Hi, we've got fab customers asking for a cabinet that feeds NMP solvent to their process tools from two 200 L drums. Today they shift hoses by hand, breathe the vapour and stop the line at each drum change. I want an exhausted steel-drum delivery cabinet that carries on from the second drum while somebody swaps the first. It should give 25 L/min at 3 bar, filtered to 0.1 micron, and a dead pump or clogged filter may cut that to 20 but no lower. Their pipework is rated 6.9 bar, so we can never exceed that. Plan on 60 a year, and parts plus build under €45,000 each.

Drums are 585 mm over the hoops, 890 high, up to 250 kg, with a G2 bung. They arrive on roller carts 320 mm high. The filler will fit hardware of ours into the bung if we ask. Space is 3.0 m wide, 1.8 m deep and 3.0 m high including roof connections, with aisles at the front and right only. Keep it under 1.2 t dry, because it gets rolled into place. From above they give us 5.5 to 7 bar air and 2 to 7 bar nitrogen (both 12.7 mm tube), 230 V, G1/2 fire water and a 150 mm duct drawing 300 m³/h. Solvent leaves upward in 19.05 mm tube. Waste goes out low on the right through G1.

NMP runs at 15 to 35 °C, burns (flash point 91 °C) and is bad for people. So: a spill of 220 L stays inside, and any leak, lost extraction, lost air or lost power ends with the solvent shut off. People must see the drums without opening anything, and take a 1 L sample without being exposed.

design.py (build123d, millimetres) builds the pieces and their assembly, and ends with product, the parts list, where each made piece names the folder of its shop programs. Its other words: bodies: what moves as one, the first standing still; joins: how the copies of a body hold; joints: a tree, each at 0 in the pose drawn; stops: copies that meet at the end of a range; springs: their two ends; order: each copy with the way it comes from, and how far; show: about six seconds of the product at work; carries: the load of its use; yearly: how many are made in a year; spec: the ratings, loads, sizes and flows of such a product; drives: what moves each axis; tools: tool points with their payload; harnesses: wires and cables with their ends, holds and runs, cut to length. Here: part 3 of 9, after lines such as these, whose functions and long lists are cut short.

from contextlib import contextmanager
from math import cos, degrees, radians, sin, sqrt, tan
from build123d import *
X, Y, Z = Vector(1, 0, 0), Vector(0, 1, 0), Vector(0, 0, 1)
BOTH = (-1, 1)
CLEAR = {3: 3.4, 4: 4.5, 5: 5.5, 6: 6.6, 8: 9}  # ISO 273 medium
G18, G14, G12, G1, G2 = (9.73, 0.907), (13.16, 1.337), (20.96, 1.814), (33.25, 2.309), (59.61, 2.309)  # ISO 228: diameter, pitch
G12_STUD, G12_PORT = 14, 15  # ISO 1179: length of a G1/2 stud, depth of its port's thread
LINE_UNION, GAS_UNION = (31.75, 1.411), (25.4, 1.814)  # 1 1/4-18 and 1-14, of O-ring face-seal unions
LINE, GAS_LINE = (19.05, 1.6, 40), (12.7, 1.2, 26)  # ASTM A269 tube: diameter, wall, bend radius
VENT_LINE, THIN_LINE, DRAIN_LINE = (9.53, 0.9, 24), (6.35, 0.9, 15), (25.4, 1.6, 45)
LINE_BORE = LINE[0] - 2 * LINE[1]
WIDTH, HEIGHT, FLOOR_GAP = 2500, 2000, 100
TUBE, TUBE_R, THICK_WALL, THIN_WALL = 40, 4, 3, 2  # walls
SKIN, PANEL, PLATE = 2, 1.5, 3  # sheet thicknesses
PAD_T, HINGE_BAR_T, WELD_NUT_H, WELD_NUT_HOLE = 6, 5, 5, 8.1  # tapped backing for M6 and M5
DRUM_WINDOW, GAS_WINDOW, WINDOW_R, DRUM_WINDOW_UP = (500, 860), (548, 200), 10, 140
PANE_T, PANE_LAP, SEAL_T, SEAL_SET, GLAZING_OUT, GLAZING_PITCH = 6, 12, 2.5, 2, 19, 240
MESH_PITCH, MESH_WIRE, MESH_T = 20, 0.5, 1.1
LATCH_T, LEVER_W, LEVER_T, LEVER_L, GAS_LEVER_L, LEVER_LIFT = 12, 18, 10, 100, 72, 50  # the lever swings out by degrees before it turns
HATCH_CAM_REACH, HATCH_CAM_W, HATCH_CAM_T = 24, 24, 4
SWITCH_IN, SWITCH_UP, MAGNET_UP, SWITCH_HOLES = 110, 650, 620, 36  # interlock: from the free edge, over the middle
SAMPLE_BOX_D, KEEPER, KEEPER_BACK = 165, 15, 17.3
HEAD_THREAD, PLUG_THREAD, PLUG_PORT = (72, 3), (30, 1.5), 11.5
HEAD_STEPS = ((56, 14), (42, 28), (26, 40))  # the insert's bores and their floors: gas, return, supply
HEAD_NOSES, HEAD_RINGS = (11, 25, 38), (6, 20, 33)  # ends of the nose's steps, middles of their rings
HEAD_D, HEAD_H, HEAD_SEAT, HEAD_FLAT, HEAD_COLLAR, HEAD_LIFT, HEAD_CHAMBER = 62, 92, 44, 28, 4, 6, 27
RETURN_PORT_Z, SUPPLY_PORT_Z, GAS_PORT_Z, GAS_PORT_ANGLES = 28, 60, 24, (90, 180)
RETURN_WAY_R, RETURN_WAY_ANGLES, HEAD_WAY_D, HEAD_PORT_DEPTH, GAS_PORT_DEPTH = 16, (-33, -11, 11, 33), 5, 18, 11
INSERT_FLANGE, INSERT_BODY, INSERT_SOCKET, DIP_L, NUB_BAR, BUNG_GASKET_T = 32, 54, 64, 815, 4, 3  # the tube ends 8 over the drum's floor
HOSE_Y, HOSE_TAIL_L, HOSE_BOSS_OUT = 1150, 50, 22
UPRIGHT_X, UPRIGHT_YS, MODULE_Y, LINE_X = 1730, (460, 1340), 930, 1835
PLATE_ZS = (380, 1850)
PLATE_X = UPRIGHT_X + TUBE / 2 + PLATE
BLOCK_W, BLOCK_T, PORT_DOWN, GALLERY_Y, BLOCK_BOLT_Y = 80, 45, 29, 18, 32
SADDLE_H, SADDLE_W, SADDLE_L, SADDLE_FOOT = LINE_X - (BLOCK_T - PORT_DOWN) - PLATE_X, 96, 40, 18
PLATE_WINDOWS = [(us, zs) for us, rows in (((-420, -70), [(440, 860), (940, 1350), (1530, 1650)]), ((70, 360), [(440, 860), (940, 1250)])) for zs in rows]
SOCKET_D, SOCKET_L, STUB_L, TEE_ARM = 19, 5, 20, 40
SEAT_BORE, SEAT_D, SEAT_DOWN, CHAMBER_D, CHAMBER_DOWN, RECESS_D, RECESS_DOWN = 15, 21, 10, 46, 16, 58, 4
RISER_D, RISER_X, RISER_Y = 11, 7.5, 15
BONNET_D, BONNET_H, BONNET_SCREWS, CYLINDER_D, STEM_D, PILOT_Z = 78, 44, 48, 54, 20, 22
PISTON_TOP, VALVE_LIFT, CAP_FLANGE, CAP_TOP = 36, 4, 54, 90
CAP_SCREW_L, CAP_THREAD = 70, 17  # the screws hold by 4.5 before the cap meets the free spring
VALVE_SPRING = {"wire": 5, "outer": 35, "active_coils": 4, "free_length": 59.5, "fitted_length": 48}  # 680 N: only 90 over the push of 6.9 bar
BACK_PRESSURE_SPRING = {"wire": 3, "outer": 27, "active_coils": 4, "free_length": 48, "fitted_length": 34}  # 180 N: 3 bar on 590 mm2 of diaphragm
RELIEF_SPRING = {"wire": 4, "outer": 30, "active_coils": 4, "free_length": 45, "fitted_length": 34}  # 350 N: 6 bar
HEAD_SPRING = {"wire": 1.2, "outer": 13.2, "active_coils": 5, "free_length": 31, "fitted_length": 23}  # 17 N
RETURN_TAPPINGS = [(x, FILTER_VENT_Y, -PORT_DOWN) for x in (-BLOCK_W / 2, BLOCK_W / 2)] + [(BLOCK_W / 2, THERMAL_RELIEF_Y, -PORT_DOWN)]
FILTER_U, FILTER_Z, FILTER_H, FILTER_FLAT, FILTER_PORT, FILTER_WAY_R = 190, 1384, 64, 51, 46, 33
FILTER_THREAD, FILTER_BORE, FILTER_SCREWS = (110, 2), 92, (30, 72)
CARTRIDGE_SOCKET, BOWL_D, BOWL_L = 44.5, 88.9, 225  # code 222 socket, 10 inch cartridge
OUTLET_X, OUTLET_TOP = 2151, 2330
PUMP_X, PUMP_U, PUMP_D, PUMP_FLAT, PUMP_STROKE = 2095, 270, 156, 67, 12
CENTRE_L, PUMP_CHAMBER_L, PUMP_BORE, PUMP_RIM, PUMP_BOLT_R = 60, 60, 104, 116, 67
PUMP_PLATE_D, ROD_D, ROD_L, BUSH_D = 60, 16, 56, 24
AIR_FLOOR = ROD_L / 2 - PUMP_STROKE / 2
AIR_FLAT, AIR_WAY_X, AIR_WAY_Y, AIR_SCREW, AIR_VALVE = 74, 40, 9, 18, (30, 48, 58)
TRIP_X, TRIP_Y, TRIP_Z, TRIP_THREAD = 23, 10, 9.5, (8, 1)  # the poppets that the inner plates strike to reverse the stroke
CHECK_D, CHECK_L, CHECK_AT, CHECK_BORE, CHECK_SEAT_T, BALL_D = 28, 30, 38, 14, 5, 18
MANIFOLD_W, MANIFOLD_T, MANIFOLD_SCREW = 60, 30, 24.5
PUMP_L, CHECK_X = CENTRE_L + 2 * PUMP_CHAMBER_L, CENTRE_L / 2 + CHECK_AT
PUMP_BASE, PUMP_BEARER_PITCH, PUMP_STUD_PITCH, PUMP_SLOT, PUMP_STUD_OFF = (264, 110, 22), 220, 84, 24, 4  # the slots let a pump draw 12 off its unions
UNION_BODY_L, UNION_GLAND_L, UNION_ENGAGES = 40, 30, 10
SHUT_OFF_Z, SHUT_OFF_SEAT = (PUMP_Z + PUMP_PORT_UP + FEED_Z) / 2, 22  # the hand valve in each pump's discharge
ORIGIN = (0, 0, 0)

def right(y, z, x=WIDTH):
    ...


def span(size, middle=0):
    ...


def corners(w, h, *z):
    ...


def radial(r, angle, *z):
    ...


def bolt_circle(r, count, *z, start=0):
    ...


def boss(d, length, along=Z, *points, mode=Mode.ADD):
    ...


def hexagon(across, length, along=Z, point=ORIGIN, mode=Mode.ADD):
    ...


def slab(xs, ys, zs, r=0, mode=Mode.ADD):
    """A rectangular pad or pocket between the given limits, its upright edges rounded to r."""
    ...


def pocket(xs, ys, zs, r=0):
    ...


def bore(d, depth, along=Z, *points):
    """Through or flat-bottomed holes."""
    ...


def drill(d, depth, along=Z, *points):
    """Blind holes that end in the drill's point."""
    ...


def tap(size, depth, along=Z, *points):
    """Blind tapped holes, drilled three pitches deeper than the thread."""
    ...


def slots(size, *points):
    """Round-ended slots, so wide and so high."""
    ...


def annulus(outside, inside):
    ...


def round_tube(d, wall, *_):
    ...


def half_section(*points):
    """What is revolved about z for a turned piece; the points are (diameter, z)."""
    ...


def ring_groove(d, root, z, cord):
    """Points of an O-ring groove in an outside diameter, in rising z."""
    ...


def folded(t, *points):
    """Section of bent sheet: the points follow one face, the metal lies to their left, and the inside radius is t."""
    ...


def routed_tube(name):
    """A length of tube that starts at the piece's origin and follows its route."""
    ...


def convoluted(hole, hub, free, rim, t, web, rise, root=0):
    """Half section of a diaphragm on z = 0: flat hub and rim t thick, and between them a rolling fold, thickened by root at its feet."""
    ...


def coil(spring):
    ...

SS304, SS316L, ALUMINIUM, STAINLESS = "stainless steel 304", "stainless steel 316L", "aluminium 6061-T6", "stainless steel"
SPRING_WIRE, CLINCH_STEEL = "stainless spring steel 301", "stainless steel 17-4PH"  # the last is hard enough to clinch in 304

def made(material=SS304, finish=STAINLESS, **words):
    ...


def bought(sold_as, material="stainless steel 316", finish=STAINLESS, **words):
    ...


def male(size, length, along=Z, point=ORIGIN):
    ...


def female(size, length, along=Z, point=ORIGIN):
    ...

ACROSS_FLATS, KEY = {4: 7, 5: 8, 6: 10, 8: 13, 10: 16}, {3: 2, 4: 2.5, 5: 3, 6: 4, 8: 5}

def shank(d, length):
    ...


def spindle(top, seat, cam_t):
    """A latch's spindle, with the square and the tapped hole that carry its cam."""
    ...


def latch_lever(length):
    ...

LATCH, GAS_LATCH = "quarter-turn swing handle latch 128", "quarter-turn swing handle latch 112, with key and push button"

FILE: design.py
@bought(GAS_LATCH, "zinc", "chrome")
def make_gas_latch_lever():
    top, key = LATCH_T + LEVER_T / 2, 11 - GAS_LEVER_L
    with BuildPart() as lever:
        latch_lever(GAS_LEVER_L)
        extrude(Pos(0, key, top) * annulus(14, 11), -2, mode=Mode.SUBTRACT)  # key cylinder
        pocket(span(2), span(7, key), (top - 6, top))
    return lever.part


@bought("quarter-turn wing cam lock M18", "zinc", "chrome", threads=[male((18, 1), 14, -Z)])
def make_hatch_lock_body():
    with BuildPart() as body:
        revolve(half_section((12.1, -14), (18, -14), (18, 0), (28, 0), (28, 2), (24, 4), (12.1, 4)), Axis.Z)
    return body.part


@bought("quarter-turn wing cam lock M18", "zinc", "chrome", threads=[female(5, 11.8, Z, (0, 0, 0.2 - KEEPER_BACK - HATCH_CAM_T))])
def make_hatch_lock_wing():
    with BuildPart() as wing:
        boss(18, 3, Z, (0, 0, 4.1))
        slab(span(24), span(4), (7, 19), 1.5)
        spindle(5, KEEPER_BACK, HATCH_CAM_T)
    return wing.part


@bought("flanged button screw ISO 7380-2 M5 x 10 with a locking patch", threads=[male(5, 10, -Z)])
def make_cam_screw():
    with BuildPart() as screw:
        revolve(half_section(*shank(5, 10), (5, 0), (11.8, 0), (11.8, 1), (9, 1), (5, 2.8), (0, 2.8)), Axis.Z)
        hexagon(3, 1.8, -Z, (0, 0, 2.8), Mode.SUBTRACT)
    return screw.part


def wired_glass(window):
    slab(*[span(size + 2 * PANE_LAP) for size in window], (-PANE_T, 0), 3)
    pocket(*[span(size + 3) for size in window], (-PANE_T, MESH_T - PANE_T), WINDOW_R)  # the wires lie at the back of the glass


def diamond_mesh(window):
    w, h = window
    step = MESH_PITCH * sqrt(2)
    for z, slant in ((0, 45), (MESH_T - MESH_WIRE, -45)):
        with BuildSketch(Plane.XY.offset(z)) as layer:
            with GridLocations(step, 1, int((w + h) / step), 1):
                Rectangle(MESH_WIRE, 2 * h, rotation=slant)
            RectangleRounded(w + 2, h + 2, WINDOW_R, mode=Mode.INTERSECT)
        extrude(layer.sketch, MESH_WIRE)
    with BuildSketch() as selvedge:
        RectangleRounded(w + 3, h + 3, WINDOW_R)
        RectangleRounded(w + 1, h + 1, WINDOW_R, mode=Mode.SUBTRACT)
    extrude(selvedge.sketch, MESH_T)


DRUM_GLASS, GAS_GLASS = (f"wired safety glass {w + 2 * PANE_LAP} x {h + 2 * PANE_LAP} x {PANE_T}, diamond mesh" for w, h in (DRUM_WINDOW, GAS_WINDOW))


@bought(DRUM_GLASS, "glass", "clear", grams=6950)
def make_drum_pane():
    with BuildPart() as pane:
        wired_glass(DRUM_WINDOW)
    return pane.part


@bought(DRUM_GLASS)
def make_drum_pane_wires():
    with BuildPart() as mesh:
        diamond_mesh(DRUM_WINDOW)
    return mesh.part


@bought(GAS_GLASS, "glass", "clear", grams=1920)
def make_gas_pane():
    with BuildPart() as pane:
        wired_glass(GAS_WINDOW)
    return pane.part


@bought(GAS_GLASS)
def make_gas_pane_wires():
    with BuildPart() as mesh:
        diamond_mesh(GAS_WINDOW)
    return mesh.part


@bought("encapsulated coded-magnet safety switch Ex mc, two contacts of 24 V 0.25 A, with a locked M8 socket", "PBT-GF30", "red plastic", grams=40)
def make_door_switch():
    with BuildPart() as body:
        slab(span(52), (-40, 9), (-12, 0), 3)
        bore(CLEAR[5], 12, -Z, *[(s * SWITCH_HOLES / 2, 0, 0) for s in BOTH])
    return body.part


@bought("coded magnet for a door interlock", "PBT-GF30", "red plastic", grams=30)
def make_door_magnet():
    holes = [(s * SWITCH_HOLES / 2, 0, -24) for s in BOTH]
    with BuildPart() as body:
        slab(span(52), span(18), (-24, 0), 3)
        bore(CLEAR[5], 24, Z, *holes)
        bore(10.5, 21, Z, *holes)
    return body.part


# ======== Pipework: each length follows its route ========
@made(SS316L)
def make_supply_pipe_a():
    with BuildPart() as tube:
        routed_tube("Supply pipe A")
    return tube.part


@made(SS316L)
def make_supply_pipe_b():
    with BuildPart() as tube:
        routed_tube("Supply pipe B")
    return tube.part


@made(SS316L)
def make_return_pipe_a():
    with BuildPart() as tube:
        routed_tube("Return pipe A")
    return tube.part


@made(SS316L)
def make_return_pipe_b():
    with BuildPart() as tube:
        routed_tube("Return pipe B")
    return tube.part


@made(SS316L)
def make_source_spool():
    with BuildPart() as tube:
        routed_tube("Source spool")
    return tube.part


@made(SS316L)
def make_spill_spool():
    with BuildPart() as tube:
        routed_tube("Spill spool")
    return tube.part


@made(SS316L)
def make_suction_main():
    with BuildPart() as tube:
        routed_tube("Suction main")
    return tube.part


@made(SS316L)
def make_front_suction_pipe():
    with BuildPart() as tube:
        routed_tube("Front suction pipe")
    return tube.part


@made(SS316L)
def make_rear_suction_pipe():
    with BuildPart() as tube:
        routed_tube("Rear suction pipe")
    return tube.part


@made(SS316L)
def make_discharge_pipe():
    with BuildPart() as tube:
        routed_tube("Discharge pipe")
    return tube.part


@made(SS316L)
def make_discharge_elbow():
    with BuildPart() as tube:
        routed_tube("Discharge elbow")
    return tube.part


@made(SS316L)
def make_feed_pipe():
    with BuildPart() as tube:
        routed_tube("Feed pipe")
    return tube.part


@made(SS316L)
def make_filtrate_pipe():
    with BuildPart() as tube:
        routed_tube("Filtrate pipe")
    return tube.part


@made(SS316L)
def make_delivery_spool():
    with BuildPart() as tube:
        routed_tube("Delivery spool")
    return tube.part


@made(SS316L)
def make_surplus_spool():
    with BuildPart() as tube:
        routed_tube("Surplus spool")
    return tube.part


@made(SS316L)
def make_return_spool():
    with BuildPart() as tube:
        routed_tube("Return spool")
    return tube.part


@made(SS316L)
def make_outlet_pipe():
    with BuildPart() as tube:
        routed_tube("Outlet pipe")
    return tube.part


@made(SS316L)
def make_sample_line():
    with BuildPart() as tube:
        routed_tube("Sample line")
    return tube.part


@made(SS316L)
def make_nitrogen_feed_tube():
    with BuildPart() as tube:
        routed_tube("Nitrogen feed tube")
    return tube.part


@made(SS316L)
def make_air_feed_tube():
    with BuildPart() as tube:
        routed_tube("Air feed tube")
    return tube.part


@made(SS316L)
def make_gauge_tube():
    with BuildPart() as tube:
        routed_tube("Gauge tube")
    return tube.part


@made(SS316L)
def make_vent_tube_a():
    with BuildPart() as tube:
        routed_tube("Vent tube A")
    return tube.part


@made(SS316L)
def make_vent_tube_b():
    with BuildPart() as tube:
        routed_tube("Vent tube B")
    return tube.part


@made()
def make_draught_probe():
    """Leads the suction in the duct's throat to the draught switch and the column's dial."""
    with BuildPart() as tube:
        routed_tube("Draught probe")
    return tube.part


@made()
def make_fire_drop():
    with BuildPart() as tube:
        routed_tube("Fire drop")
    return tube.part


@made()
def make_fire_branch():
    with BuildPart() as tube:
        routed_tube("Fire branch")
    return tube.part


@made()
def make_sprinkler_drop():
    with BuildPart() as tube:
        routed_tube("Sprinkler drop")
    return tube.part


@made()
def make_sprinkler_arm():
    with BuildPart() as tube:
        routed_tube("Sprinkler arm")
    return tube.part


@made()
def make_drain_elbow():
    with BuildPart() as tube:
        routed_tube("Drain elbow")
    return tube.part


SPIGOT = [(SOCKET_D - 1, 0.2 - SOCKET_L), (SOCKET_D - 0.1, 0.7 - SOCKET_L), (SOCKET_D - 0.1, 0), (25, 0), (25, 3)]  # goes into a port's socket
UNDER_WALL = [(LINE_BORE, -SKIN - STUB_L), (LINE[0], -SKIN - STUB_L), (LINE[0], -SKIN), (24, -SKIN), (24, 0)]  # weld end of a bulkhead


def port(depth, along, point):
    """A drilled passage with the socket that locates its weld stub."""
    drill(LINE_BORE, depth, along, point)
    bore(SOCKET_D, SOCKET_L, along, point)


@made(SS316L)
def make_weld_stub():
    with BuildPart() as stub:
        revolve(half_section((LINE_BORE, 0.2 - SOCKET_L), *SPIGOT, (LINE[0], 3), (LINE[0], STUB_L), (LINE_BORE, STUB_L)), Axis.Z)
    return stub.part


@made(SS316L)
def make_reducing_stub():
    with BuildPart() as stub:
        revolve(half_section((4.5, 0.2 - SOCKET_L), *SPIGOT, (14, 3), (THIN_LINE[0], 8), (THIN_LINE[0], STUB_L), (4.5, STUB_L)), Axis.Z)
    return stub.part


@made(SS316L)
def make_blank_plug():
    with BuildPart() as plug:
        revolve(half_section((0, 0.2 - SOCKET_L), *SPIGOT[:-1], (25, 7), (23, 8), (0, 8)), Axis.Z)
    return plug.part


@made(SS316L, threads=[female(G14, 13, -Z, (0, 0, STUB_L))])
def make_sensor_boss():
    with BuildPart() as body:
        revolve(half_section((6, 0.2 - SOCKET_L), *SPIGOT[:-1], (25, STUB_L - 1), (23, STUB_L), (6, STUB_L)), Axis.Z)
        tap(G14, 13, -Z, (0, 0, STUB_L))  # G1/4
    return body.part


@made(SS316L, threads=[female(G12, G12_PORT, -Z, (0, 0, HOSE_BOSS_OUT))])
def make_hose_boss():
    with BuildPart() as body:
        revolve(half_section(*UNDER_WALL, (34, 0), (34, HOSE_BOSS_OUT - 1), (32, HOSE_BOSS_OUT), (LINE_BORE, HOSE_BOSS_OUT)), Axis.Z)
        tap(G12, G12_PORT, -Z, (0, 0, HOSE_BOSS_OUT))  # G1/2
    return body.part


@made(SS316L)
def make_outlet_bulkhead():
    with BuildPart() as body:
        revolve(half_section(*UNDER_WALL, (34, 0), (34, 4), (LINE[0], 4), (LINE[0], 4 + STUB_L), (LINE_BORE, 4 + STUB_L)), Axis.Z)
    return body.part


@made(SS316L)
def make_outlet_riser():
    with BuildPart() as tube:
        extrude(round_tube(*LINE), OUTLET_TOP - HEIGHT - 4 - STUB_L)
    return tube.part


def tee(line, arm):
    d, wall, _ = line
    for size, mode in ((d, Mode.ADD), (d - 2 * wall, Mode.SUBTRACT)):
        boss(size, 2 * arm, X, (-arm, 0, 0), mode=mode)
        boss(size - 0.05, arm, Y, mode=mode)


@bought("orbital weld tee 3/4 in, electropolished", SS316L)
def make_line_tee():
    with BuildPart() as fitting:
        tee(LINE, TEE_ARM)
    return fitting.part


def union_gland(line, size):
    """The flanged weld end that a union's nut draws onto the seal face, which lies on z = 0."""
    with BuildPart() as gland:
        extrude(round_tube(*line), UNION_GLAND_L)
        extrude(annulus(round(size[0] - 3), line[0] - 2 * line[1]), 4)
    return gland.part


def union_nut(line, size, across):
    with BuildPart() as body:
        hexagon(across, UNION_ENGAGES + 8, Z, (0, 0, -UNION_ENGAGES))
        bore(size[0], UNION_ENGAGES + 4, Z, (0, 0, -UNION_ENGAGES))
        Hole(line[0] / 2 + 0.3)
    return body.part

@bought("face-seal union body 3/4 in, butt weld, with its captive FFKM ring", SS316L, threads=[male(LINE_UNION, 13, -Z, (0, 0, UNION_BODY_L))])
def make_pump_union():
    with BuildPart() as body:
        boss(LINE[0], UNION_BODY_L)
        hexagon(33, 10, -Z, (0, 0, UNION_BODY_L - 13))
        boss(LINE_UNION[0], 13, -Z, (0, 0, UNION_BODY_L))
        Hole(LINE_BORE / 2)
    return body.part


@bought("face-seal union gland 3/4 in, butt weld", SS316L)
def make_pump_union_gland():
    return union_gland(LINE, LINE_UNION)


@bought("face-seal union nut 3/4 in, silvered thread", threads=[female(LINE_UNION, UNION_ENGAGES + 2, -Z, (0, 0, 2))])
def make_pump_union_nut():
    return union_nut(LINE, LINE_UNION, 38)


@bought("face-seal union gland 1/2 in, butt weld", SS316L)
def make_gas_union_gland():
    return union_gland(GAS_LINE, GAS_UNION)


@bought("face-seal union nut 1/2 in, silvered thread", threads=[female(GAS_UNION, UNION_ENGAGES + 2, -Z, (0, 0, 2))])
def make_gas_union_nut():
    return union_nut(GAS_LINE, GAS_UNION, 30)


# ======== Air-opened, spring-shut diaphragm valves ========
BONNET_HOLES = corners(BONNET_SCREWS, BONNET_SCREWS)
DIAPHRAGM_T, DIAPHRAGM_SET, STEM_RING_Z, SPRING_PLATE_T = 2, 1.7, 9.7, 5
POPPET_SHOULDER, POPPET_THREAD = 12, (10, 1)  # the shoulder seats on the piston, and so sets the diaphragm's squeeze
BEAD_H, HUB_BEAD, RIM_BEAD = 1.5, 15, 53  # the beads lock the diaphragm in piston and bonnet
STEM_FOOT = DIAPHRAGM_SET - RECESS_DOWN
BEAD_ROOF = STEM_FOOT + BEAD_H
POPPET_KEY_HOLES, PISTON_KEY_HOLES = bolt_circle(4.5, 2, -SEAT_DOWN), bolt_circle(7, 2, PISTON_TOP)  # for pin spanners


def valve_seat(x):
    """Seat, chamber and branch port of one valve; two risers lead from the chamber to the gallery."""
    bore(RECESS_D, RECESS_DOWN, -Z, (x, 0, 0))
    bore(CHAMBER_D, CHAMBER_DOWN, -Z, (x, 0, 0))
    boss(SEAT_D, CHAMBER_DOWN - SEAT_DOWN, Z, (x, 0, -CHAMBER_DOWN))
    drill(SEAT_BORE, PORT_DOWN, -Z, (x, 0, 0))
    drill(RISER_D, PORT_DOWN, -Z, *[(x + s * RISER_X, RISER_Y, 0) for s in BOTH])
    port(BLOCK_W / 2 + 2, Y, (x, -BLOCK_W / 2, -PORT_DOWN))
    tap(5, CAP_THREAD, -Z, *[(x + u, v, 0) for u, v in BONNET_HOLES])


@made(SS316L)
def make_twin_valve_block():
    with BuildPart() as body:
        slab(span(2 * BLOCK_W), span(BLOCK_W), (-BLOCK_T, 0), 4)
        for s in BOTH:
            valve_seat(s * BLOCK_W / 2)
            port(BLOCK_W + 2, -X * s, (s * BLOCK_W, GALLERY_Y, -PORT_DOWN))
        bore(CLEAR[6], BLOCK_T, -Z, *[(0, s * BLOCK_BOLT_Y, 0) for s in BOTH])
    return body.part


@made(SS316L)
def make_single_valve_block():
    with BuildPart() as body:
        slab(span(BLOCK_W), span(BLOCK_W), (-BLOCK_T, 0), 4)
        valve_seat(0)
        port(BLOCK_W / 2 + 14, X, (-BLOCK_W / 2, GALLERY_Y, -PORT_DOWN))
    return body.part


@made(SS316L, threads=[female(G18, 9, X if point[0] < 0 else -X, point) for point in RETURN_TAPPINGS])
def make_back_pressure_block():
    with BuildPart() as body:
        add(make_single_valve_block())
        for way, points in ((X, RETURN_TAPPINGS[:1]), (-X, RETURN_TAPPINGS[1:])):
            tap(G18, 9, way, *points)  # Rp1/8
            drill(4, BLOCK_W / 2, way, *points)
    return body.part


@made("rubber FFKM", "black rubber")
def make_valve_diaphragm():
    with BuildPart() as diaphragm:
        revolve(convoluted(POPPET_SHOULDER + 0.2, STEM_D, CHAMBER_D - 1, RECESS_D - 1, DIAPHRAGM_T, DIAPHRAGM_T, 3.5, 1.3), Axis.Z)
        for bead in (annulus(HUB_BEAD, POPPET_SHOULDER + 0.2), annulus(RECESS_D - 1, RIM_BEAD)):
            extrude(Pos(0, 0, DIAPHRAGM_T) * bead, BEAD_H)
    return diaphragm.part


@made("PCTFE", "white plastic", threads=[male(POPPET_THREAD, 7.5, -Z, (0, 0, 9))])
def make_valve_poppet():
    d, neck = POPPET_THREAD[0], 8.6
    with BuildPart() as poppet:
        revolve(half_section((0, -SEAT_DOWN), (STEM_D, -SEAT_DOWN), (STEM_D, -RECESS_DOWN), (POPPET_SHOULDER, -RECESS_DOWN), (POPPET_SHOULDER, BEAD_ROOF),
                             (neck, BEAD_ROOF), (neck, 1.5), (d, 1.5), (d, 8.3), (neck, 9), (0, 9)), Axis.Z)
        drill(3, 2.5, Z, *POPPET_KEY_HOLES)
    return poppet.part


@made(SS304, threads=[female(POPPET_THREAD, 11, Z, (0, 0, BEAD_ROOF))])
def make_valve_piston():
    stem, head, under = STEM_D - 0.08, CYLINDER_D - 0.1, PISTON_TOP - 10
    with BuildPart() as piston:
        revolve(half_section((0, STEM_FOOT), (stem - 1, STEM_FOOT), (stem, STEM_FOOT + 0.5), *ring_groove(stem, 16, STEM_RING_Z, 2.5), (stem, under), (head, under),
                             *ring_groove(head, 50, under + 5, 2.5), (head, PISTON_TOP), (0, PISTON_TOP)), Axis.Z)
        bore(HUB_BEAD + 0.4, BEAD_H, Z, (0, 0, STEM_FOOT))
        tap(POPPET_THREAD, 11, Z, (0, 0, BEAD_ROOF))
        drill(4, 4, -Z, *PISTON_KEY_HOLES)
    return piston.part


@made(ALUMINIUM, "aluminium", threads=[female(G18, 7, -Y, (0, BONNET_D / 2, PILOT_Z))])
def make_valve_bonnet():
    spigot, relief = RECESS_D - 0.1, CHAMBER_D - 1
    with BuildPart() as bonnet:
        revolve(half_section((relief, STEM_FOOT), (RIM_BEAD - 0.2, STEM_FOOT), (RIM_BEAD - 0.2, BEAD_ROOF), (spigot, BEAD_ROOF), (spigot, 0),
                             (BONNET_D, 0), (BONNET_D, BONNET_H), (CYLINDER_D + 1.5, BONNET_H),
                             (CYLINDER_D, BONNET_H - 2), (CYLINDER_D, 19), (STEM_D + 1.5, 19), (STEM_D, 17), (STEM_D, 5), (relief, 5)), Axis.Z)
        bore(CLEAR[5], BONNET_H, Z, *[(x, y, 0) for x, y in BONNET_HOLES])
        for d, depth in ((G18[0], 7), (8.8, 9), (3, 14)):  # Rp1/8 pilot port
            bore(d, depth, -Y, (0, BONNET_D / 2, PILOT_Z))
        bore(2.5, 18, Y, (0, -BONNET_D / 2, 2.5))  # breather and tell-tale behind the diaphragm
    return bonnet.part


def spring_cap(roof, hole):
    spigot, stop = CYLINDER_D - 0.1, PISTON_TOP + VALVE_LIFT
    revolve(half_section((40, stop), (spigot, stop), (spigot, BONNET_H), (BONNET_D, BONNET_H), (BONNET_D, CAP_FLANGE - 1), (BONNET_D - 2, CAP_FLANGE),
                         (48, CAP_FLANGE), (48, CAP_TOP - 2), (44, CAP_TOP), (hole, CAP_TOP), (hole, roof), (40, roof)), Axis.Z)
    bore(CLEAR[5], CAP_FLANGE, Z, *[(x, y, 0) for x, y in BONNET_HOLES])


@made(ALUMINIUM, "aluminium")
def make_valve_cap():
    with BuildPart() as cap:
        spring_cap(PISTON_TOP + VALVE_SPRING["fitted_length"], 4)
    return cap.part


@made(ALUMINIUM, "aluminium", threads=[female(10, 12, -Z, (0, 0, CAP_TOP))])
def make_setting_cap():
    with BuildPart() as cap:
        spring_cap(CAP_TOP - 12, 10)
    return cap.part


@made()
def make_spring_plate():
    with BuildPart() as plate:
        revolve(half_section((0, -4), (19, -4), (20, -3.5), (20, 0), (39.5, 0), (39.5, SPRING_PLATE_T - 0.5), (38.5, SPRING_PLATE_T), (0, SPRING_PLATE_T)), Axis.Z)
    return plate.part


@made("spring steel", "zinc steel")
def make_valve_spring():
    with BuildPart() as spring:
        coil(VALVE_SPRING)
    return spring.part


@made(SPRING_WIRE)
def make_relief_spring():
    with BuildPart() as spring:
        coil(RELIEF_SPRING)
    return spring.part


@made(SPRING_WIRE)
def make_back_pressure_spring():
    with BuildPart() as spring:
        coil(BACK_PRESSURE_SPRING)
    return spring.part


@bought("push-in elbow R1/8 for 4 mm tube", grams=14, threads=[male(G18, 5.5, -Z)])
def make_pilot_elbow():
    with BuildPart() as fitting:
        boss(G18[0], 5.5, -Z)
        hexagon(12, 5)
        boss(10, 17)
        boss(9, 18, X, (0, 0, 12))
        bore(3, 19, Z, (0, 0, -5.5))
        bore(2.5, 18, X, (0, 0, 12))
    return fitting.part


def on_plate(u, z, turn=0):
    """Place of a valve block, whose ports then lie in the plane of the pipework."""
    return right(MODULE_Y + u, z, LINE_X + PORT_DOWN) * Rot(0, 0, turn)


@made()
def make_valve_plate():
    with BuildPart() as plate:
        slab([y - MODULE_Y + s * TUBE / 2 for y, s in zip(UPRIGHT_YS, BOTH)], PLATE_ZS, (-PLATE, 0), 10)
        for us, zs in PLATE_WINDOWS:  # room for the orbital weld head, and a way for the draught
            pocket(us, zs, (-PLATE, 0), 30)
        bore(30, PLATE, -Z, *[(s * 180, PLATE_ZS[1] - 40, 0) for s in BOTH])  # sling holes
    return plate.part


@made()
def make_block_saddle():
    half = [(SADDLE_W / 2, SADDLE_H), (SADDLE_W / 2, PLATE), (SADDLE_W / 2 + SADDLE_FOOT, PLATE)]
    with BuildPart() as saddle:
        extrude(Plane.YZ * folded(PLATE, *half[::-1], *[(-y, z) for y, z in half]), SADDLE_L / 2, both=True)
        bore(CLEAR[6], PLATE, -Z, *[(0, s * BLOCK_BOLT_Y, SADDLE_H) for s in BOTH])
    return saddle.part


@made()
def make_saddle_pad():
    with BuildPart() as pad:
        slab(span(20), span(BLOCK_W + 2), (-PAD_T, 0), 2)
        bore(6, PAD_T, -Z, *[(0, s * BLOCK_BOLT_Y, 0) for s in BOTH])
    return pad.part


# ======== Filters ========
COLLAR_L, BOWL_RING_Z, BLEED_D, FILTER_BLEED = 22, 8, 6, (-FILTER_WAY_R, 0, FILTER_H)
FILTER_HOLES = [(s * FILTER_SCREWS[0] / 2, FILTER_SCREWS[1] / 2) for s in BOTH]


@made(SS316L, threads=[male(FILTER_THREAD, 16), female(G18, 9, -Z, FILTER_BLEED)])
def make_filter_head():
    d = FILTER_THREAD[0]
    with BuildPart() as head:
        revolve(half_section((FILTER_BORE + 2, 0), (d - 3, 0), (d, 1.5), (d, 16), (d - 3, 16), (d - 3, 21), (d, 21), (d, FILTER_H - 1), (d - 2, FILTER_H),
                             (SOCKET_D, FILTER_H), (SOCKET_D, FILTER_H - SOCKET_L), (LINE_BORE, FILTER_H - SOCKET_L), (LINE_BORE, 38), (CARTRIDGE_SOCKET, 38),
                             (CARTRIDGE_SOCKET, 18), (CARTRIDGE_SOCKET + 2, 16), (FILTER_BORE, 16), (FILTER_BORE, 2.5)), Axis.Z)
        pocket((FILTER_FLAT, d), span(d), (FILTER_PORT - 20, FILTER_H))
        port(FILTER_FLAT - FILTER_WAY_R + 2, -X, (FILTER_FLAT, 0, FILTER_PORT))
        drill(SEAT_BORE, FILTER_PORT, Z, (FILTER_WAY_R, 0, 0))
        tap(6, 12, -Z, *corners(*FILTER_SCREWS, FILTER_H))
        tap(G18, 9, -Z, FILTER_BLEED)  # Rp1/8, over the bowl's highest point
        bore(BLEED_D, FILTER_H, -Z, FILTER_BLEED)
    return head.part


BLEED_OUTLET = (-20, 0, 14)


def needle_valve(size):
    with BuildPart() as valve:
        boss(size[0], 7, -Z)
        hexagon(14, 20)
        boss(6, 28)
        hexagon(8, 6, Z, (0, 0, 28))
        boss(8, 20, X, BLEED_OUTLET)
        hexagon(11, 9, X, BLEED_OUTLET)
        bore(3, 15, Z, (0, 0, -7))
        bore(3, 18, X, BLEED_OUTLET)
    return valve.part


@bought("angle needle valve R1/8 to 6 mm tube nut, 20 bar", SS316L, grams=45, threads=[male(G18, 7, -Z)])
def make_bleed_valve():
    return needle_valve(G18)


@bought("angle needle valve R1/4 to 6 mm tube nut, 20 bar", SS316L, grams=50, threads=[male(G14, 7, -Z)])
def make_bowl_drain_valve():
    return needle_valve(G14)


@bought("thermal relief valve R1/8 to 6 mm tube nut, opens at 6.5 bar, FFKM seat", SS316L, grams=35, threads=[male(G18, 7, -Z)])
def make_thermal_relief():
    with BuildPart() as valve:
        boss(G18[0], 7, -Z)
        hexagon(12, 30)
        boss(11, 42)
        Hole(2)
    return valve.part


@bought("twin-ferrule male connector R1/8 to 6 mm tube nut, with tube insert, all metal, 200 bar", SS316L, grams=25, threads=[male(G18, 7, -Z)])
def make_ferrule_connector():
    with BuildPart() as body:
        boss(G18[0], 17, Z, (0, 0, -7))
        hexagon(12, 6)
        hexagon(12, 12, Z, (0, 0, 8))
        Hole(2)
    return body.part


DRAIN_INLETS = [(-24, 16 * k, 10) for k in range(-3, 4)]


@bought("PFA manifold, seven 6 mm tube nuts, G1/2 outlet with FFKM face seal", "PFA", "white plastic", threads=[male(G12, G12_STUD, -Z)])
def make_drain_manifold():
    """Gathers the drain hoses into the closed process drain."""
    with BuildPart() as body:
        slab(span(24), span(116), (0, 20), 3)
        boss(G12[0], G12_STUD, -Z)
        boss(12, 14, X, *DRAIN_INLETS)
        bore(4, 24, X, *DRAIN_INLETS)
        bore(8, 104, Y, (0, -52, 10))
        bore(6, 40, -Z, (0, 0, 10))
    return body.part


@made()
def make_filter_bracket():
    reach = LINE_X - PLATE_X
    with BuildPart() as bracket:
        extrude(Plane.YZ * folded(PLATE, (24, 0), (reach, 0), (reach, 50)), 45, both=True)
        bore(CLEAR[6], PLATE, Z, *[(x, y, 0) for x, y in FILTER_HOLES])
    return bracket.part


@made(SS316L)
def make_bowl_collar():
    spigot, inside = FILTER_BORE - 0.1, 82
    with BuildPart() as collar:
        revolve(half_section((BOWL_D - 4, -COLLAR_L), (BOWL_D, -COLLAR_L), (BOWL_D, -6), (104, -6), (104, 0), (spigot, 0), *ring_groove(spigot, 87.2, BOWL_RING_Z, 3),
                             (spigot, 13), (spigot - 1, 14), (inside, 14), (inside, -14)), Axis.Z)
    return collar.part


@made(SS316L)
def make_bowl_tube():
    with BuildPart() as tube:
        extrude(round_tube(BOWL_D, THIN_WALL), -BOWL_L)
    return tube.part


@made(SS316L, threads=[female(G14, 12, Z, (0, 0, -COLLAR_L))])
def make_bowl_end():
    with BuildPart() as end:
        revolve(half_section((G14[0], -COLLAR_L), (BOWL_D - 16, -COLLAR_L), (BOWL_D, -14), (BOWL_D, 0), (BOWL_D - 4, 0), (BOWL_D - 4, -6), (G14[0] + 10, -10), (G14[0], -10)), Axis.Z)
    return end.part


BOWL_NUT_D, HEAD_NUT_D, HOOK_HOLE = 124, 88, (5, 3.5)


def hook_holes(outside, z=-2):
    """Mouths and ways of the holes for a DIN 1810 B hook spanner."""
    return [(radial(outside / 2, angle, z), Vector(radial(-1, angle, 0))) for angle in range(0, 360, 60)]


def ring_nut(outside, size, mouth, seat, lip):
    """A union nut: its thread starts at the mouth, and its lip bears at the seat."""
    d, pitch = size
    revolve(half_section((d + 2, mouth), (outside - 2, mouth), (outside, mouth + 1), (outside, seat + 5), (outside - 2, seat + 6), (lip, seat + 6), (lip, seat),
                         (d + 1, seat), (d + 1, seat - 5), (d, seat - 5), (d, mouth + 1)), Axis.Z)
    for point, way in hook_holes(outside):
        drill(*HOOK_HOLE, way, point)


@made(threads=[female(FILTER_THREAD, 15, Z, (0, 0, -14))])
def make_bowl_nut():
    with BuildPart() as ring:
        ring_nut(BOWL_NUT_D, FILTER_THREAD, -14, 6, BOWL_D + 2.1)
    return ring.part


@bought("PTFE filter cartridge 0.1 micron, 10 in, code 222 with its two FFKM rings", "PTFE", "white plastic", grams=420)
def make_filter_cartridge():
    neck = CARTRIDGE_SOCKET - 0.5
    with BuildPart() as cartridge:
        revolve(half_section((0, -246), (69, -246), (69, -234), (66, -234), (66, -8), (69, -8), (69, 4), (neck, 4), *ring_groove(neck, CARTRIDGE_SOCKET + 0.2, 23, 2.5),
                             *ring_groove(neck, CARTRIDGE_SOCKET + 0.2, 31, 2.5), (neck, 38), (30, 38), (30, -234), (0, -234)), Axis.Z)
        bore(12, 70, X, *[(-35, 0, -30 - 45 * k) for k in range(5)])
    return cartridge.part


# ======== Double-diaphragm pumps and pulsation damper ========
PUMP_DIAPHRAGM_T, PUMP_SQUEEZE, PUMP_RECESS, PUMP_SPIGOT, INNER_PLATE_T = 3, 0.5, 4.5, 2, 4
PLATE_SHOULDER = 16  # seats on the inner plate, so that the thread is tight metal to metal
CAGE_ROOF, BALL_Z = CHECK_L - 4, CHECK_SEAT_T + sqrt(BALL_D ** 2 - CHECK_BORE ** 2) / 2
CHECK_WAY, CAGE_WAY_D, CAGE_WAYS, MANIFOLD_GROOVE, PLATE_KEY_HOLES = 24, 7, bolt_circle(9, 6, CHECK_L), (38, 31), bolt_circle(20, 2, 5)
PUMP_BEAD, PUMP_BEAD_H = 111, 1  # inside of the diaphragm's rim bead
SWEEP_D, SWEEP_WAYS = 12, [(0, s * 30, 0) for s in BOTH]  # let gas out at the top of a chamber, and liquid at its bottom
PUMP_DISH = [(PUMP_RIM, 0), (PUMP_RIM, PUMP_RECESS), (PUMP_BORE, PUMP_RECESS), (PUMP_BORE, 15), (PUMP_PLATE_D + 6, 21)]
CLAMP_RING = [(PUMP_BORE, PUMP_SPIGOT), (PUMP_BEAD - 0.2, PUMP_SPIGOT), (PUMP_BEAD - 0.2, PUMP_SPIGOT - PUMP_BEAD_H), (PUMP_RIM - 0.2, PUMP_SPIGOT - PUMP_BEAD_H), (PUMP_RIM - 0.2, 0)]
CHAMBER_SECTION = [*PUMP_DISH, (25, 21), (25, CHECK_AT + 2), (0, CHECK_AT + 9.5), (0, PUMP_CHAMBER_L), (PUMP_D - 4, PUMP_CHAMBER_L), (PUMP_D, PUMP_CHAMBER_L - 2), (PUMP_D, 0)]


@made(ALUMINIUM, "aluminium")
def make_pump_centre_block():
    end = CENTRE_L / 2
    half = [(BUSH_D, AIR_FLOOR), (PUMP_BORE, AIR_FLOOR), *[(d, end + z) for d, z in CLAMP_RING], (PUMP_D, end)]
    with BuildPart() as body:
        revolve(half_section(*half, *[(d, -z) for d, z in half[::-1]]), Axis.Z)
        pocket((AIR_FLAT, PUMP_D), span(PUMP_D), span(CENTRE_L))
        for s in BOTH:
            pocket(span(PUMP_D), (s * (PUMP_FLAT - 1), s * PUMP_D), span(CENTRE_L))
            tap(6, 14, -Z * s, *bolt_circle(PUMP_BOLT_R, 6, s * end))
            drill(7, AIR_FLAT - AIR_WAY_X + 4, -X, (AIR_FLAT, s * AIR_WAY_Y, 0))  # from the air valve to the chamber on that side
            drill(6, AIR_FLOOR, -Z * s, (AIR_WAY_X, s * AIR_WAY_Y, s * AIR_FLOOR))
            tap(TRIP_THREAD, 10, -Z * s, (TRIP_X, -s * TRIP_Y, s * AIR_FLOOR))
            drill(5, AIR_FLAT - TRIP_X, -X, (AIR_FLAT, -s * TRIP_Y, s * TRIP_Z))  # from the trip poppet to its end of the spool
            tap(5, 15, -X, (AIR_FLAT, s * AIR_SCREW, s * AIR_SCREW))
    return body.part


@made(SS316L)
def make_pump_chamber():
    with BuildPart() as body:
        revolve(half_section(*CHAMBER_SECTION), Axis.Z)
        bore(CLEAR[6], PUMP_CHAMBER_L, Z, *bolt_circle(PUMP_BOLT_R, 6, 0))
        bore(SWEEP_D, CHECK_AT, Z, *SWEEP_WAYS)
        for s in BOTH:
            pocket(span(PUMP_D), (s * PUMP_FLAT, s * PUMP_D), (0, PUMP_CHAMBER_L))
            bore(CHECK_WAY, PUMP_FLAT, -Y * s, (0, s * PUMP_FLAT, CHECK_AT))
            bore(CHECK_D, CHECK_L, -Y * s, (0, s * PUMP_FLAT, CHECK_AT))
            tap(6, 14, -Y * s, *[(t * MANIFOLD_SCREW, s * PUMP_FLAT, CHECK_AT) for t in BOTH])
    return body.part


MANIFOLD_HOLES, MANIFOLD_DRAIN = corners(2 * CHECK_X, 2 * MANIFOLD_SCREW), (PUMP_L / 2, 0, -MANIFOLD_T / 2)


@made(SS316L, threads=[female(G18, 8, -X, MANIFOLD_DRAIN)])
def make_pump_manifold():
    with BuildPart() as body:
        slab(span(PUMP_L), span(MANIFOLD_W), (-MANIFOLD_T, 0), 4)
        port(PUMP_L / 2 + CHECK_X, X, (-PUMP_L / 2, 0, -MANIFOLD_T / 2))
        for s in BOTH:
            drill(CHECK_WAY, MANIFOLD_T / 2 + 2, -Z, (s * CHECK_X, 0, 0))
            extrude(Pos(s * CHECK_X, 0) * annulus(*MANIFOLD_GROOVE), -2, mode=Mode.SUBTRACT)
        bore(CLEAR[6], MANIFOLD_T, -Z, *[(x, y, 0) for x, y in MANIFOLD_HOLES])
        bore(8.8, PUMP_L / 2 - CHECK_X, -X, MANIFOLD_DRAIN)
        bore(G18[0], 8, -X, MANIFOLD_DRAIN)  # Rp1/8
    return body.part


@made()
def make_pump_base():
    length, width, high = PUMP_BASE
    half = [(PUMP_L / 2 - 4, high), (PUMP_L / 2 - 4, PLATE), (length / 2, PLATE)]
    with BuildPart() as base:
        extrude(Plane.XZ * folded(PLATE, *half[::-1], *[(-x, z) for x, z in half]), width / 2, both=True)
        bore(7, PLATE, -Z, *[(x, y, high) for x, y in MANIFOLD_HOLES])
        extrude(slots((PUMP_SLOT, CLEAR[6]), *corners(PUMP_BEARER_PITCH, PUMP_STUD_PITCH)), PLATE, mode=Mode.SUBTRACT)
    return base.part


@bought("one-piece diaphragm for a 1/2 in pump: PTFE face bonded to fabric-reinforced EPDM, beaded rim", "rubber EPDM", "white plastic")
def make_pump_diaphragm():
    with BuildPart() as diaphragm:
        revolve(convoluted(PLATE_SHOULDER + 1, PUMP_PLATE_D, PUMP_BORE, PUMP_RIM - 1.5, PUMP_DIAPHRAGM_T, 2, 5.5), Axis.Z)
        extrude(annulus(PUMP_RIM - 1.5, PUMP_BEAD), -PUMP_BEAD_H)
    return diaphragm.part


@made(threads=[female(8, 16, -Z * s, (0, 0, s * ROD_L / 2)) for s in BOTH])
def make_pump_rod():
    d, end = ROD_D - 0.08, ROD_L / 2
    with BuildPart() as rod:
        revolve(half_section((0, -end), (d - 1, -end), (d, 0.5 - end), *ring_groove(d, 12, 0, 2.5), (d, end - 0.5), (d - 1, end), (0, end)), Axis.Z)
        for s in BOTH:
            tap(8, 16, -Z * s, (0, 0, s * end))
    return rod.part


@made("bronze CuSn12", "bronze")
def make_rod_bush():
    half = [(ROD_D, AIR_FLOOR - 2), (ROD_D + 1.5, AIR_FLOOR - 0.2), (BUSH_D - 0.6, AIR_FLOOR - 0.2), (BUSH_D + 0.05, AIR_FLOOR - 1.2)]
    with BuildPart() as bush:
        revolve(half_section(*half, *[(d, -z) for d, z in half[::-1]]), Axis.Z)
    return bush.part


@made()
def make_inner_plate():
    with BuildPart() as plate:
        extrude(annulus(PUMP_PLATE_D, 8.3), INNER_PLATE_T)
    return plate.part


@made(SS316L, threads=[male(8, 15, Z, (0, 0, -19))])
def make_outer_plate():
    seat = PUMP_SQUEEZE - PUMP_DIAPHRAGM_T
    with BuildPart() as plate:
        revolve(half_section((0, -19), (6.2, -19), (8, -18.1), (8, seat), (PLATE_SHOULDER, seat), (PLATE_SHOULDER, 0),
                             (PUMP_PLATE_D - 1, 0), (PUMP_PLATE_D, 0.5), (PUMP_PLATE_D, 5), (0, 5)), Axis.Z)
        drill(4, 2.5, -Z, *PLATE_KEY_HOLES)  # for a pin spanner
    return plate.part


@made("PTFE", "white plastic")
def make_check_seat():
    with BuildPart() as ring:
        extrude(annulus(CHECK_D + 0.08, CHECK_BORE), CHECK_SEAT_T)
    return ring.part


@made("PTFE", "white plastic")
def make_ball_cage():
    d, guide = CHECK_D + 0.08, BALL_D + 0.4
    with BuildPart() as cage:
        revolve(half_section((guide, CHECK_SEAT_T), (d, CHECK_SEAT_T), (d, CHECK_L), (0, CHECK_L), (0, CAGE_ROOF), (guide, CAGE_ROOF)), Axis.Z)
        bore(CAGE_WAY_D, CHECK_L, -Z, *CAGE_WAYS)
    return cage.part


@bought("PTFE valve ball 18", "PTFE", "white plastic")
def make_check_ball():
    with BuildPart() as ball:
        Sphere(BALL_D / 2)
    return ball.part


def air_ports(depth):
    for s in BOTH:
        bore(CLEAR[5], AIR_VALVE[0], X, (0, s * AIR_SCREW, s * AIR_SCREW))
        bore(7, depth, X, (0, s * AIR_WAY_Y, 0))
        bore(5, depth, X, (0, -s * TRIP_Y, s * TRIP_Z))


@bought("pilot-shifted air spool valve for a 1/2 in diaphragm pump, 7 bar, with start pilot and piped exhaust", "PP-GF30", "dark grey plastic", grams=210)
def make_pump_air_valve():
    deep, w, h = AIR_VALVE
    with BuildPart() as valve:
        slab((0, deep), span(w), span(h))
        boss(18, 22, Y, (15, w / 2, -12))  # 10 mm push-in, drive air
        boss(10, 16, Y, (15, w / 2, 14))  # 4 mm push-in, pilot
        boss(20, 34, X, (deep, 0, 0))  # 12 mm push-in, exhaust
        air_ports(15)
        bore(5, 24, Y, (12, -12, 0))
        bore(6, 54, X, (10, 0, 0))
    return valve.part


CLEANER_H = 80
CLEANER_INLETS = [(0, s * 12, CLEANER_H + 18) for s in BOTH]


@bought("coalescing exhaust silencer, PTFE element, two 12 mm tube inlets, M18 bulkhead drip outlet", grams=320, threads=[male((18, 1), 14, -Z)])
def make_exhaust_cleaner():
    """What a split diaphragm lets into the pumps' air is caught here, and drips beside the leak sensor."""
    with BuildPart() as body:
        revolve(half_section((6, -14), (18, -14), (18, 0), (46, 0), (46, CLEANER_H), (0, CLEANER_H), (0, CLEANER_H - 6), (42, CLEANER_H - 6), (42, 6), (6, 2)), Axis.Z)
        boss(19, 18, -Z, *CLEANER_INLETS)
        bore(8, 24, -Z, *CLEANER_INLETS)
        for way in (X, Y):
            bore(10, 46, way, *[Z * z - way * 23 for z in (30, 50)])
    return body.part


@made("rubber EPDM", "black rubber")
def make_air_valve_gasket():
    with BuildPart() as gasket:
        slab((0, SEAL_T), *map(span, AIR_VALVE[1:]))
        air_ports(SEAL_T)
    return gasket.part


@bought("pin-operated pilot poppet, cartridge M8 x 1, 7 bar", "brass", "brass", threads=[male(TRIP_THREAD, 9, -Z)])
def make_trip_poppet():
    with BuildPart() as cartridge:
        boss(TRIP_THREAD[0], 9, -Z)
        extrude(annulus(5, 3), -3, mode=Mode.SUBTRACT)
        bore(4, 4, Z, (0, 0, -9))
    return cartridge.part


SHUT_OFF = "ball valve with 3/4 in tube nuts, PTFE seats and locking lever"


@bought(SHUT_OFF, SS316L, grams=380)
def make_discharge_valve():
    with BuildPart() as body:
        boss(36, 40, X, (-20, 0, 0))
        boss(27, 28)
        for s in BOTH:
            compression_port(LINE, X * s, ORIGIN, 20, SHUT_OFF_SEAT)
        bore(SEAT_BORE + 6.1, 40, Z, (0, 0, -SEAT_BORE / 2 - 2.1))
    return body.part


@bought(SHUT_OFF, SS316L, grams=90)
def make_discharge_lever():
    with BuildPart() as lever:
        valve_lever(SEAT_BORE, 14, 75, 20)
    return lever.part


DAMPER_FACE, DOME_H, DAMPER_NUT_H = 56, 36, 12


@bought("high hexagon nut DIN 6330 M8", threads=[female(8, DAMPER_NUT_H)])
def make_high_nut():
    """Meets the dome before the diaphragm is taut, should the charge be lost."""
    with BuildPart() as body:
        hexagon(ACROSS_FLATS[8], DAMPER_NUT_H)
        Hole(4)
    return body.part


@made(SS316L)
def make_damper_base():
    with BuildPart() as body:
        revolve(half_section(*PUMP_DISH, (LINE_BORE, 21), (LINE_BORE, DAMPER_FACE), (LINE[0], DAMPER_FACE), (LINE[0], DAMPER_FACE - 15), (40, 28), (96, 28),
                             (PUMP_RIM, 16), (PUMP_D, 16), (PUMP_D, 0)), Axis.Z)
        bore(6, 16, Z, *bolt_circle(PUMP_BOLT_R, 6, 0))
    return body.part


@made(ALUMINIUM, "aluminium", threads=[female(G18, 10, -Z, (0, 0, DOME_H))])
def make_damper_dome():
    with BuildPart() as dome:
        revolve(half_section(*[(d, -z) for d, z in CLAMP_RING], (PUMP_D, 0), (PUMP_D, 12), (PUMP_RIM, 12), (PUMP_RIM, DOME_H - 4),
                             (PUMP_RIM - 8, DOME_H), (G18[0], DOME_H), (G18[0], DOME_H - 10), (PUMP_BORE, DOME_H - 10)), Axis.Z)
        bore(CLEAR[6], 12, Z, *bolt_circle(PUMP_BOLT_R, 6, 0))
    return dome.part


@bought("nitrogen charging valve R1/8", grams=16, threads=[male(G18, 7, -Z)])
def make_charging_valve():
    with BuildPart() as valve:
        boss(G18[0], 7, -Z)
        hexagon(12, 6)
        boss(8, 20)
    return valve.part


GAS_WAYS = [(radial(23.8, angle, -HEAD_NOSES[0]), radial(17.5, angle, GAS_PORT_Z)) for angle in GAS_PORT_ANGLES]
RETURN_WAYS = [((x, y, -HEAD_NOSES[1]), (HEAD_FLAT - G12_STUD - 2, y, RETURN_PORT_Z)) for x, y in (radial(RETURN_WAY_R, angle) for angle in RETURN_WAY_ANGLES)]
HEAD_WAYS = [(Vector(low), Vector(high)) for low, high in GAS_WAYS + RETURN_WAYS]
HEAD_SPRING_Z, POPPET_STEM = HEAD_SEAT + 5, 10
PLUG_FOOT, PLUG_KEY_HOLES = HEAD_SPRING_Z + HEAD_SPRING["fitted_length"], bolt_circle(13, 2, HEAD_H + 8)
INSERT_HOOK_HOLES = hook_holes(HEAD_NUT_D, 5.5 - INSERT_FLANGE)  # in a collar that stays bare under the head nut
INSERT_WAYS = [(4, bolt_circle(24.5, 4, -INSERT_BODY)), (5, bolt_circle(18, 8, -INSERT_BODY, start=22.5))]  # gas, return


@made(SS316L, threads=[female(PLUG_THREAD, PLUG_PORT, -Z, (0, 0, HEAD_H)), *[female(G12, G12_PORT, -X, (HEAD_FLAT, 0, z)) for z in (RETURN_PORT_Z, SUPPLY_PORT_Z)],
                       *[female(G14, GAS_PORT_DEPTH, radial(-1, angle, 0), radial(HEAD_D / 2, angle, GAS_PORT_Z)) for angle in GAS_PORT_ANGLES]])
def make_dispense_head():
    nose = []
    for (d, _), end, ring, top in reversed(list(zip(HEAD_STEPS, HEAD_NOSES, HEAD_RINGS, (0, *HEAD_NOSES)))):
        nose += [(d - 1.1, -end), (d - 0.1, 1 - end), *ring_groove(d - 0.1, d - 3, -ring, 2), (d - 0.1, -top)]
    lead_in = [(28.5, HEAD_H - PLUG_PORT), (28.5, HEAD_H - 12.5), (HEAD_CHAMBER, HEAD_H - 14)]  # the plug's ring passes clear of the thread
    with BuildPart() as head:
        revolve(half_section((16, -HEAD_NOSES[2]), *nose, (68, 0), (68, HEAD_COLLAR), (HEAD_D, HEAD_COLLAR), (HEAD_D, HEAD_H - 1), (HEAD_D - 2, HEAD_H),
                             (PLUG_THREAD[0], HEAD_H), (PLUG_THREAD[0], HEAD_H - PLUG_PORT), *lead_in, (HEAD_CHAMBER, HEAD_SEAT), (16, HEAD_SEAT)), Axis.Z)
        pocket((HEAD_FLAT, HEAD_D), span(HEAD_D), (11, HEAD_H))
        for z in (RETURN_PORT_Z, SUPPLY_PORT_Z):  # G1/2
            bore(19.1, HEAD_PORT_DEPTH, -X, (HEAD_FLAT, 0, z))
            bore(G12[0], G12_PORT, -X, (HEAD_FLAT, 0, z))
        for angle in GAS_PORT_ANGLES:  # vent and blanket, Rp1/4
            tap(G14, GAS_PORT_DEPTH, Vector(radial(-1, angle, 0)), radial(HEAD_D / 2, angle, GAS_PORT_Z))
        for low, high in HEAD_WAYS:
            drill(HEAD_WAY_D, (high - low).length + 1, high - low, low - (high - low).normalized())
    return head.part


@made(SS316L, threads=[male(PLUG_THREAD, 6, Z, (0, 0, HEAD_H - 9))])
def make_head_plug():
    d, pilot = PLUG_THREAD[0], HEAD_CHAMBER - 0.1
    with BuildPart() as plug:
        revolve(half_section((0, PLUG_FOOT), (pilot - 1, PLUG_FOOT), (pilot, PLUG_FOOT + 1), *ring_groove(pilot, HEAD_CHAMBER - 3, PLUG_FOOT + 3.5, 2),
                             (pilot, HEAD_H - 9), (d, HEAD_H - 9), (d, HEAD_H - 3), (d - 2.4, HEAD_H - 3), (d - 2.4, HEAD_H),
                             (40, HEAD_H), (40, HEAD_H + 7), (38, HEAD_H + 8), (0, HEAD_H + 8)), Axis.Z)
        bore(POPPET_STEM + 0.2, 10 + HEAD_LIFT, Z, (0, 0, PLUG_FOOT))
        drill(4, 4, -Z, *PLUG_KEY_HOLES)  # for a pin spanner
    return plug.part


@made("PCTFE", "white plastic", threads=[female(4, 11.5, Z, (0, 0, HEAD_SEAT))])
def make_head_poppet():
    with BuildPart() as poppet:
        revolve(half_section((0, HEAD_SEAT), (SEAT_D, HEAD_SEAT), (SEAT_D, HEAD_SPRING_Z), (POPPET_STEM, HEAD_SPRING_Z),
                             (POPPET_STEM, PLUG_FOOT + 9.5), (POPPET_STEM - 1, PLUG_FOOT + 10), (0, PLUG_FOOT + 10)), Axis.Z)
        tap(4, 11.5, Z, (0, 0, HEAD_SEAT))
    return poppet.part

POPPET_ROD_D, POPPET_ROD_L = 6, 79  # from its shoulder; it ends 3 inside the nose
NUB_TOP = HEAD_SEAT - POPPET_ROD_L + HEAD_LIFT - 1  # the insert's nub reaches in and lifts it 5


@made(SS316L, threads=[male(4, 8, -Z, (0, 0, 10))])
def make_poppet_rod():
    with BuildPart() as rod:
        revolve(half_section((0, -POPPET_ROD_L), (POPPET_ROD_D, -POPPET_ROD_L), (POPPET_ROD_D, 0), (3, 0), (3, 2), (4, 2), (4, 9.5), (3, 10), (0, 10)), Axis.Z)
    return rod.part


@made(SPRING_WIRE)
def make_head_spring():
    with BuildPart() as spring:
        coil(HEAD_SPRING)
    return spring.part


@made("PP ESD", "grey plastic", threads=[female(HEAD_THREAD, 14, Z, (0, 0, -15))])
def make_head_nut():
    with BuildPart() as ring:
        ring_nut(HEAD_NUT_D, HEAD_THREAD, -15, HEAD_COLLAR, HEAD_D + 1)
    return ring.part


@made(SS316L, threads=[male(HEAD_THREAD, 16, -Z), male(G2, 16, Z, (0, 0, -INSERT_BODY))])
def make_drum_insert():
    d, bung, bores = HEAD_THREAD[0], G2[0], []  # G2 bung of ISO 15750-3
    for (size, floor), top in zip(HEAD_STEPS, (0, *[floor for _, floor in HEAD_STEPS])):
        bores += [(size + 1.4, -top), (size, -top - 1.5), (size, -floor)]
    with BuildPart() as insert:
        revolve(half_section(*bores, (LINE_BORE, -HEAD_STEPS[2][1]), (LINE_BORE, NUB_BAR - INSERT_SOCKET), (19.2, NUB_BAR - INSERT_SOCKET),
                             (19.2, -INSERT_SOCKET - 8), (25, -INSERT_SOCKET - 8),
                             (29, -INSERT_SOCKET - 4), (29, -INSERT_BODY), (bung - 3, -INSERT_BODY), (bung, 1.5 - INSERT_BODY), (bung, 16 - INSERT_BODY),
                             (bung - 3.6, 16 - INSERT_BODY), (bung - 3.6, -INSERT_FLANGE), (HEAD_NUT_D, -INSERT_FLANGE), (HEAD_NUT_D, -21),
                             (d - 5, -21), (d - 5, -16), (d, -16), (d, -2), (d - 4, 0)), Axis.Z)
        for (way, points), (_, floor) in zip(INSERT_WAYS, HEAD_STEPS):
            bore(way, INSERT_BODY - floor, Z, *points)
        for point, way in INSERT_HOOK_HOLES:
            drill(*HOOK_HOLE, way, point)
    return insert.part


@bought("flat FFKM gasket for a G2 drum bung, 70 x 54.8 x 3", "rubber FFKM", "black rubber")
def make_bung_gasket():
    with BuildPart() as gasket:
        extrude(annulus(70, 54.8), -BUNG_GASKET_T)
    return gasket.part


CAP_MOUTH, CAP_SEAT = -17, 2.5  # it squeezes its gasket by 0.5
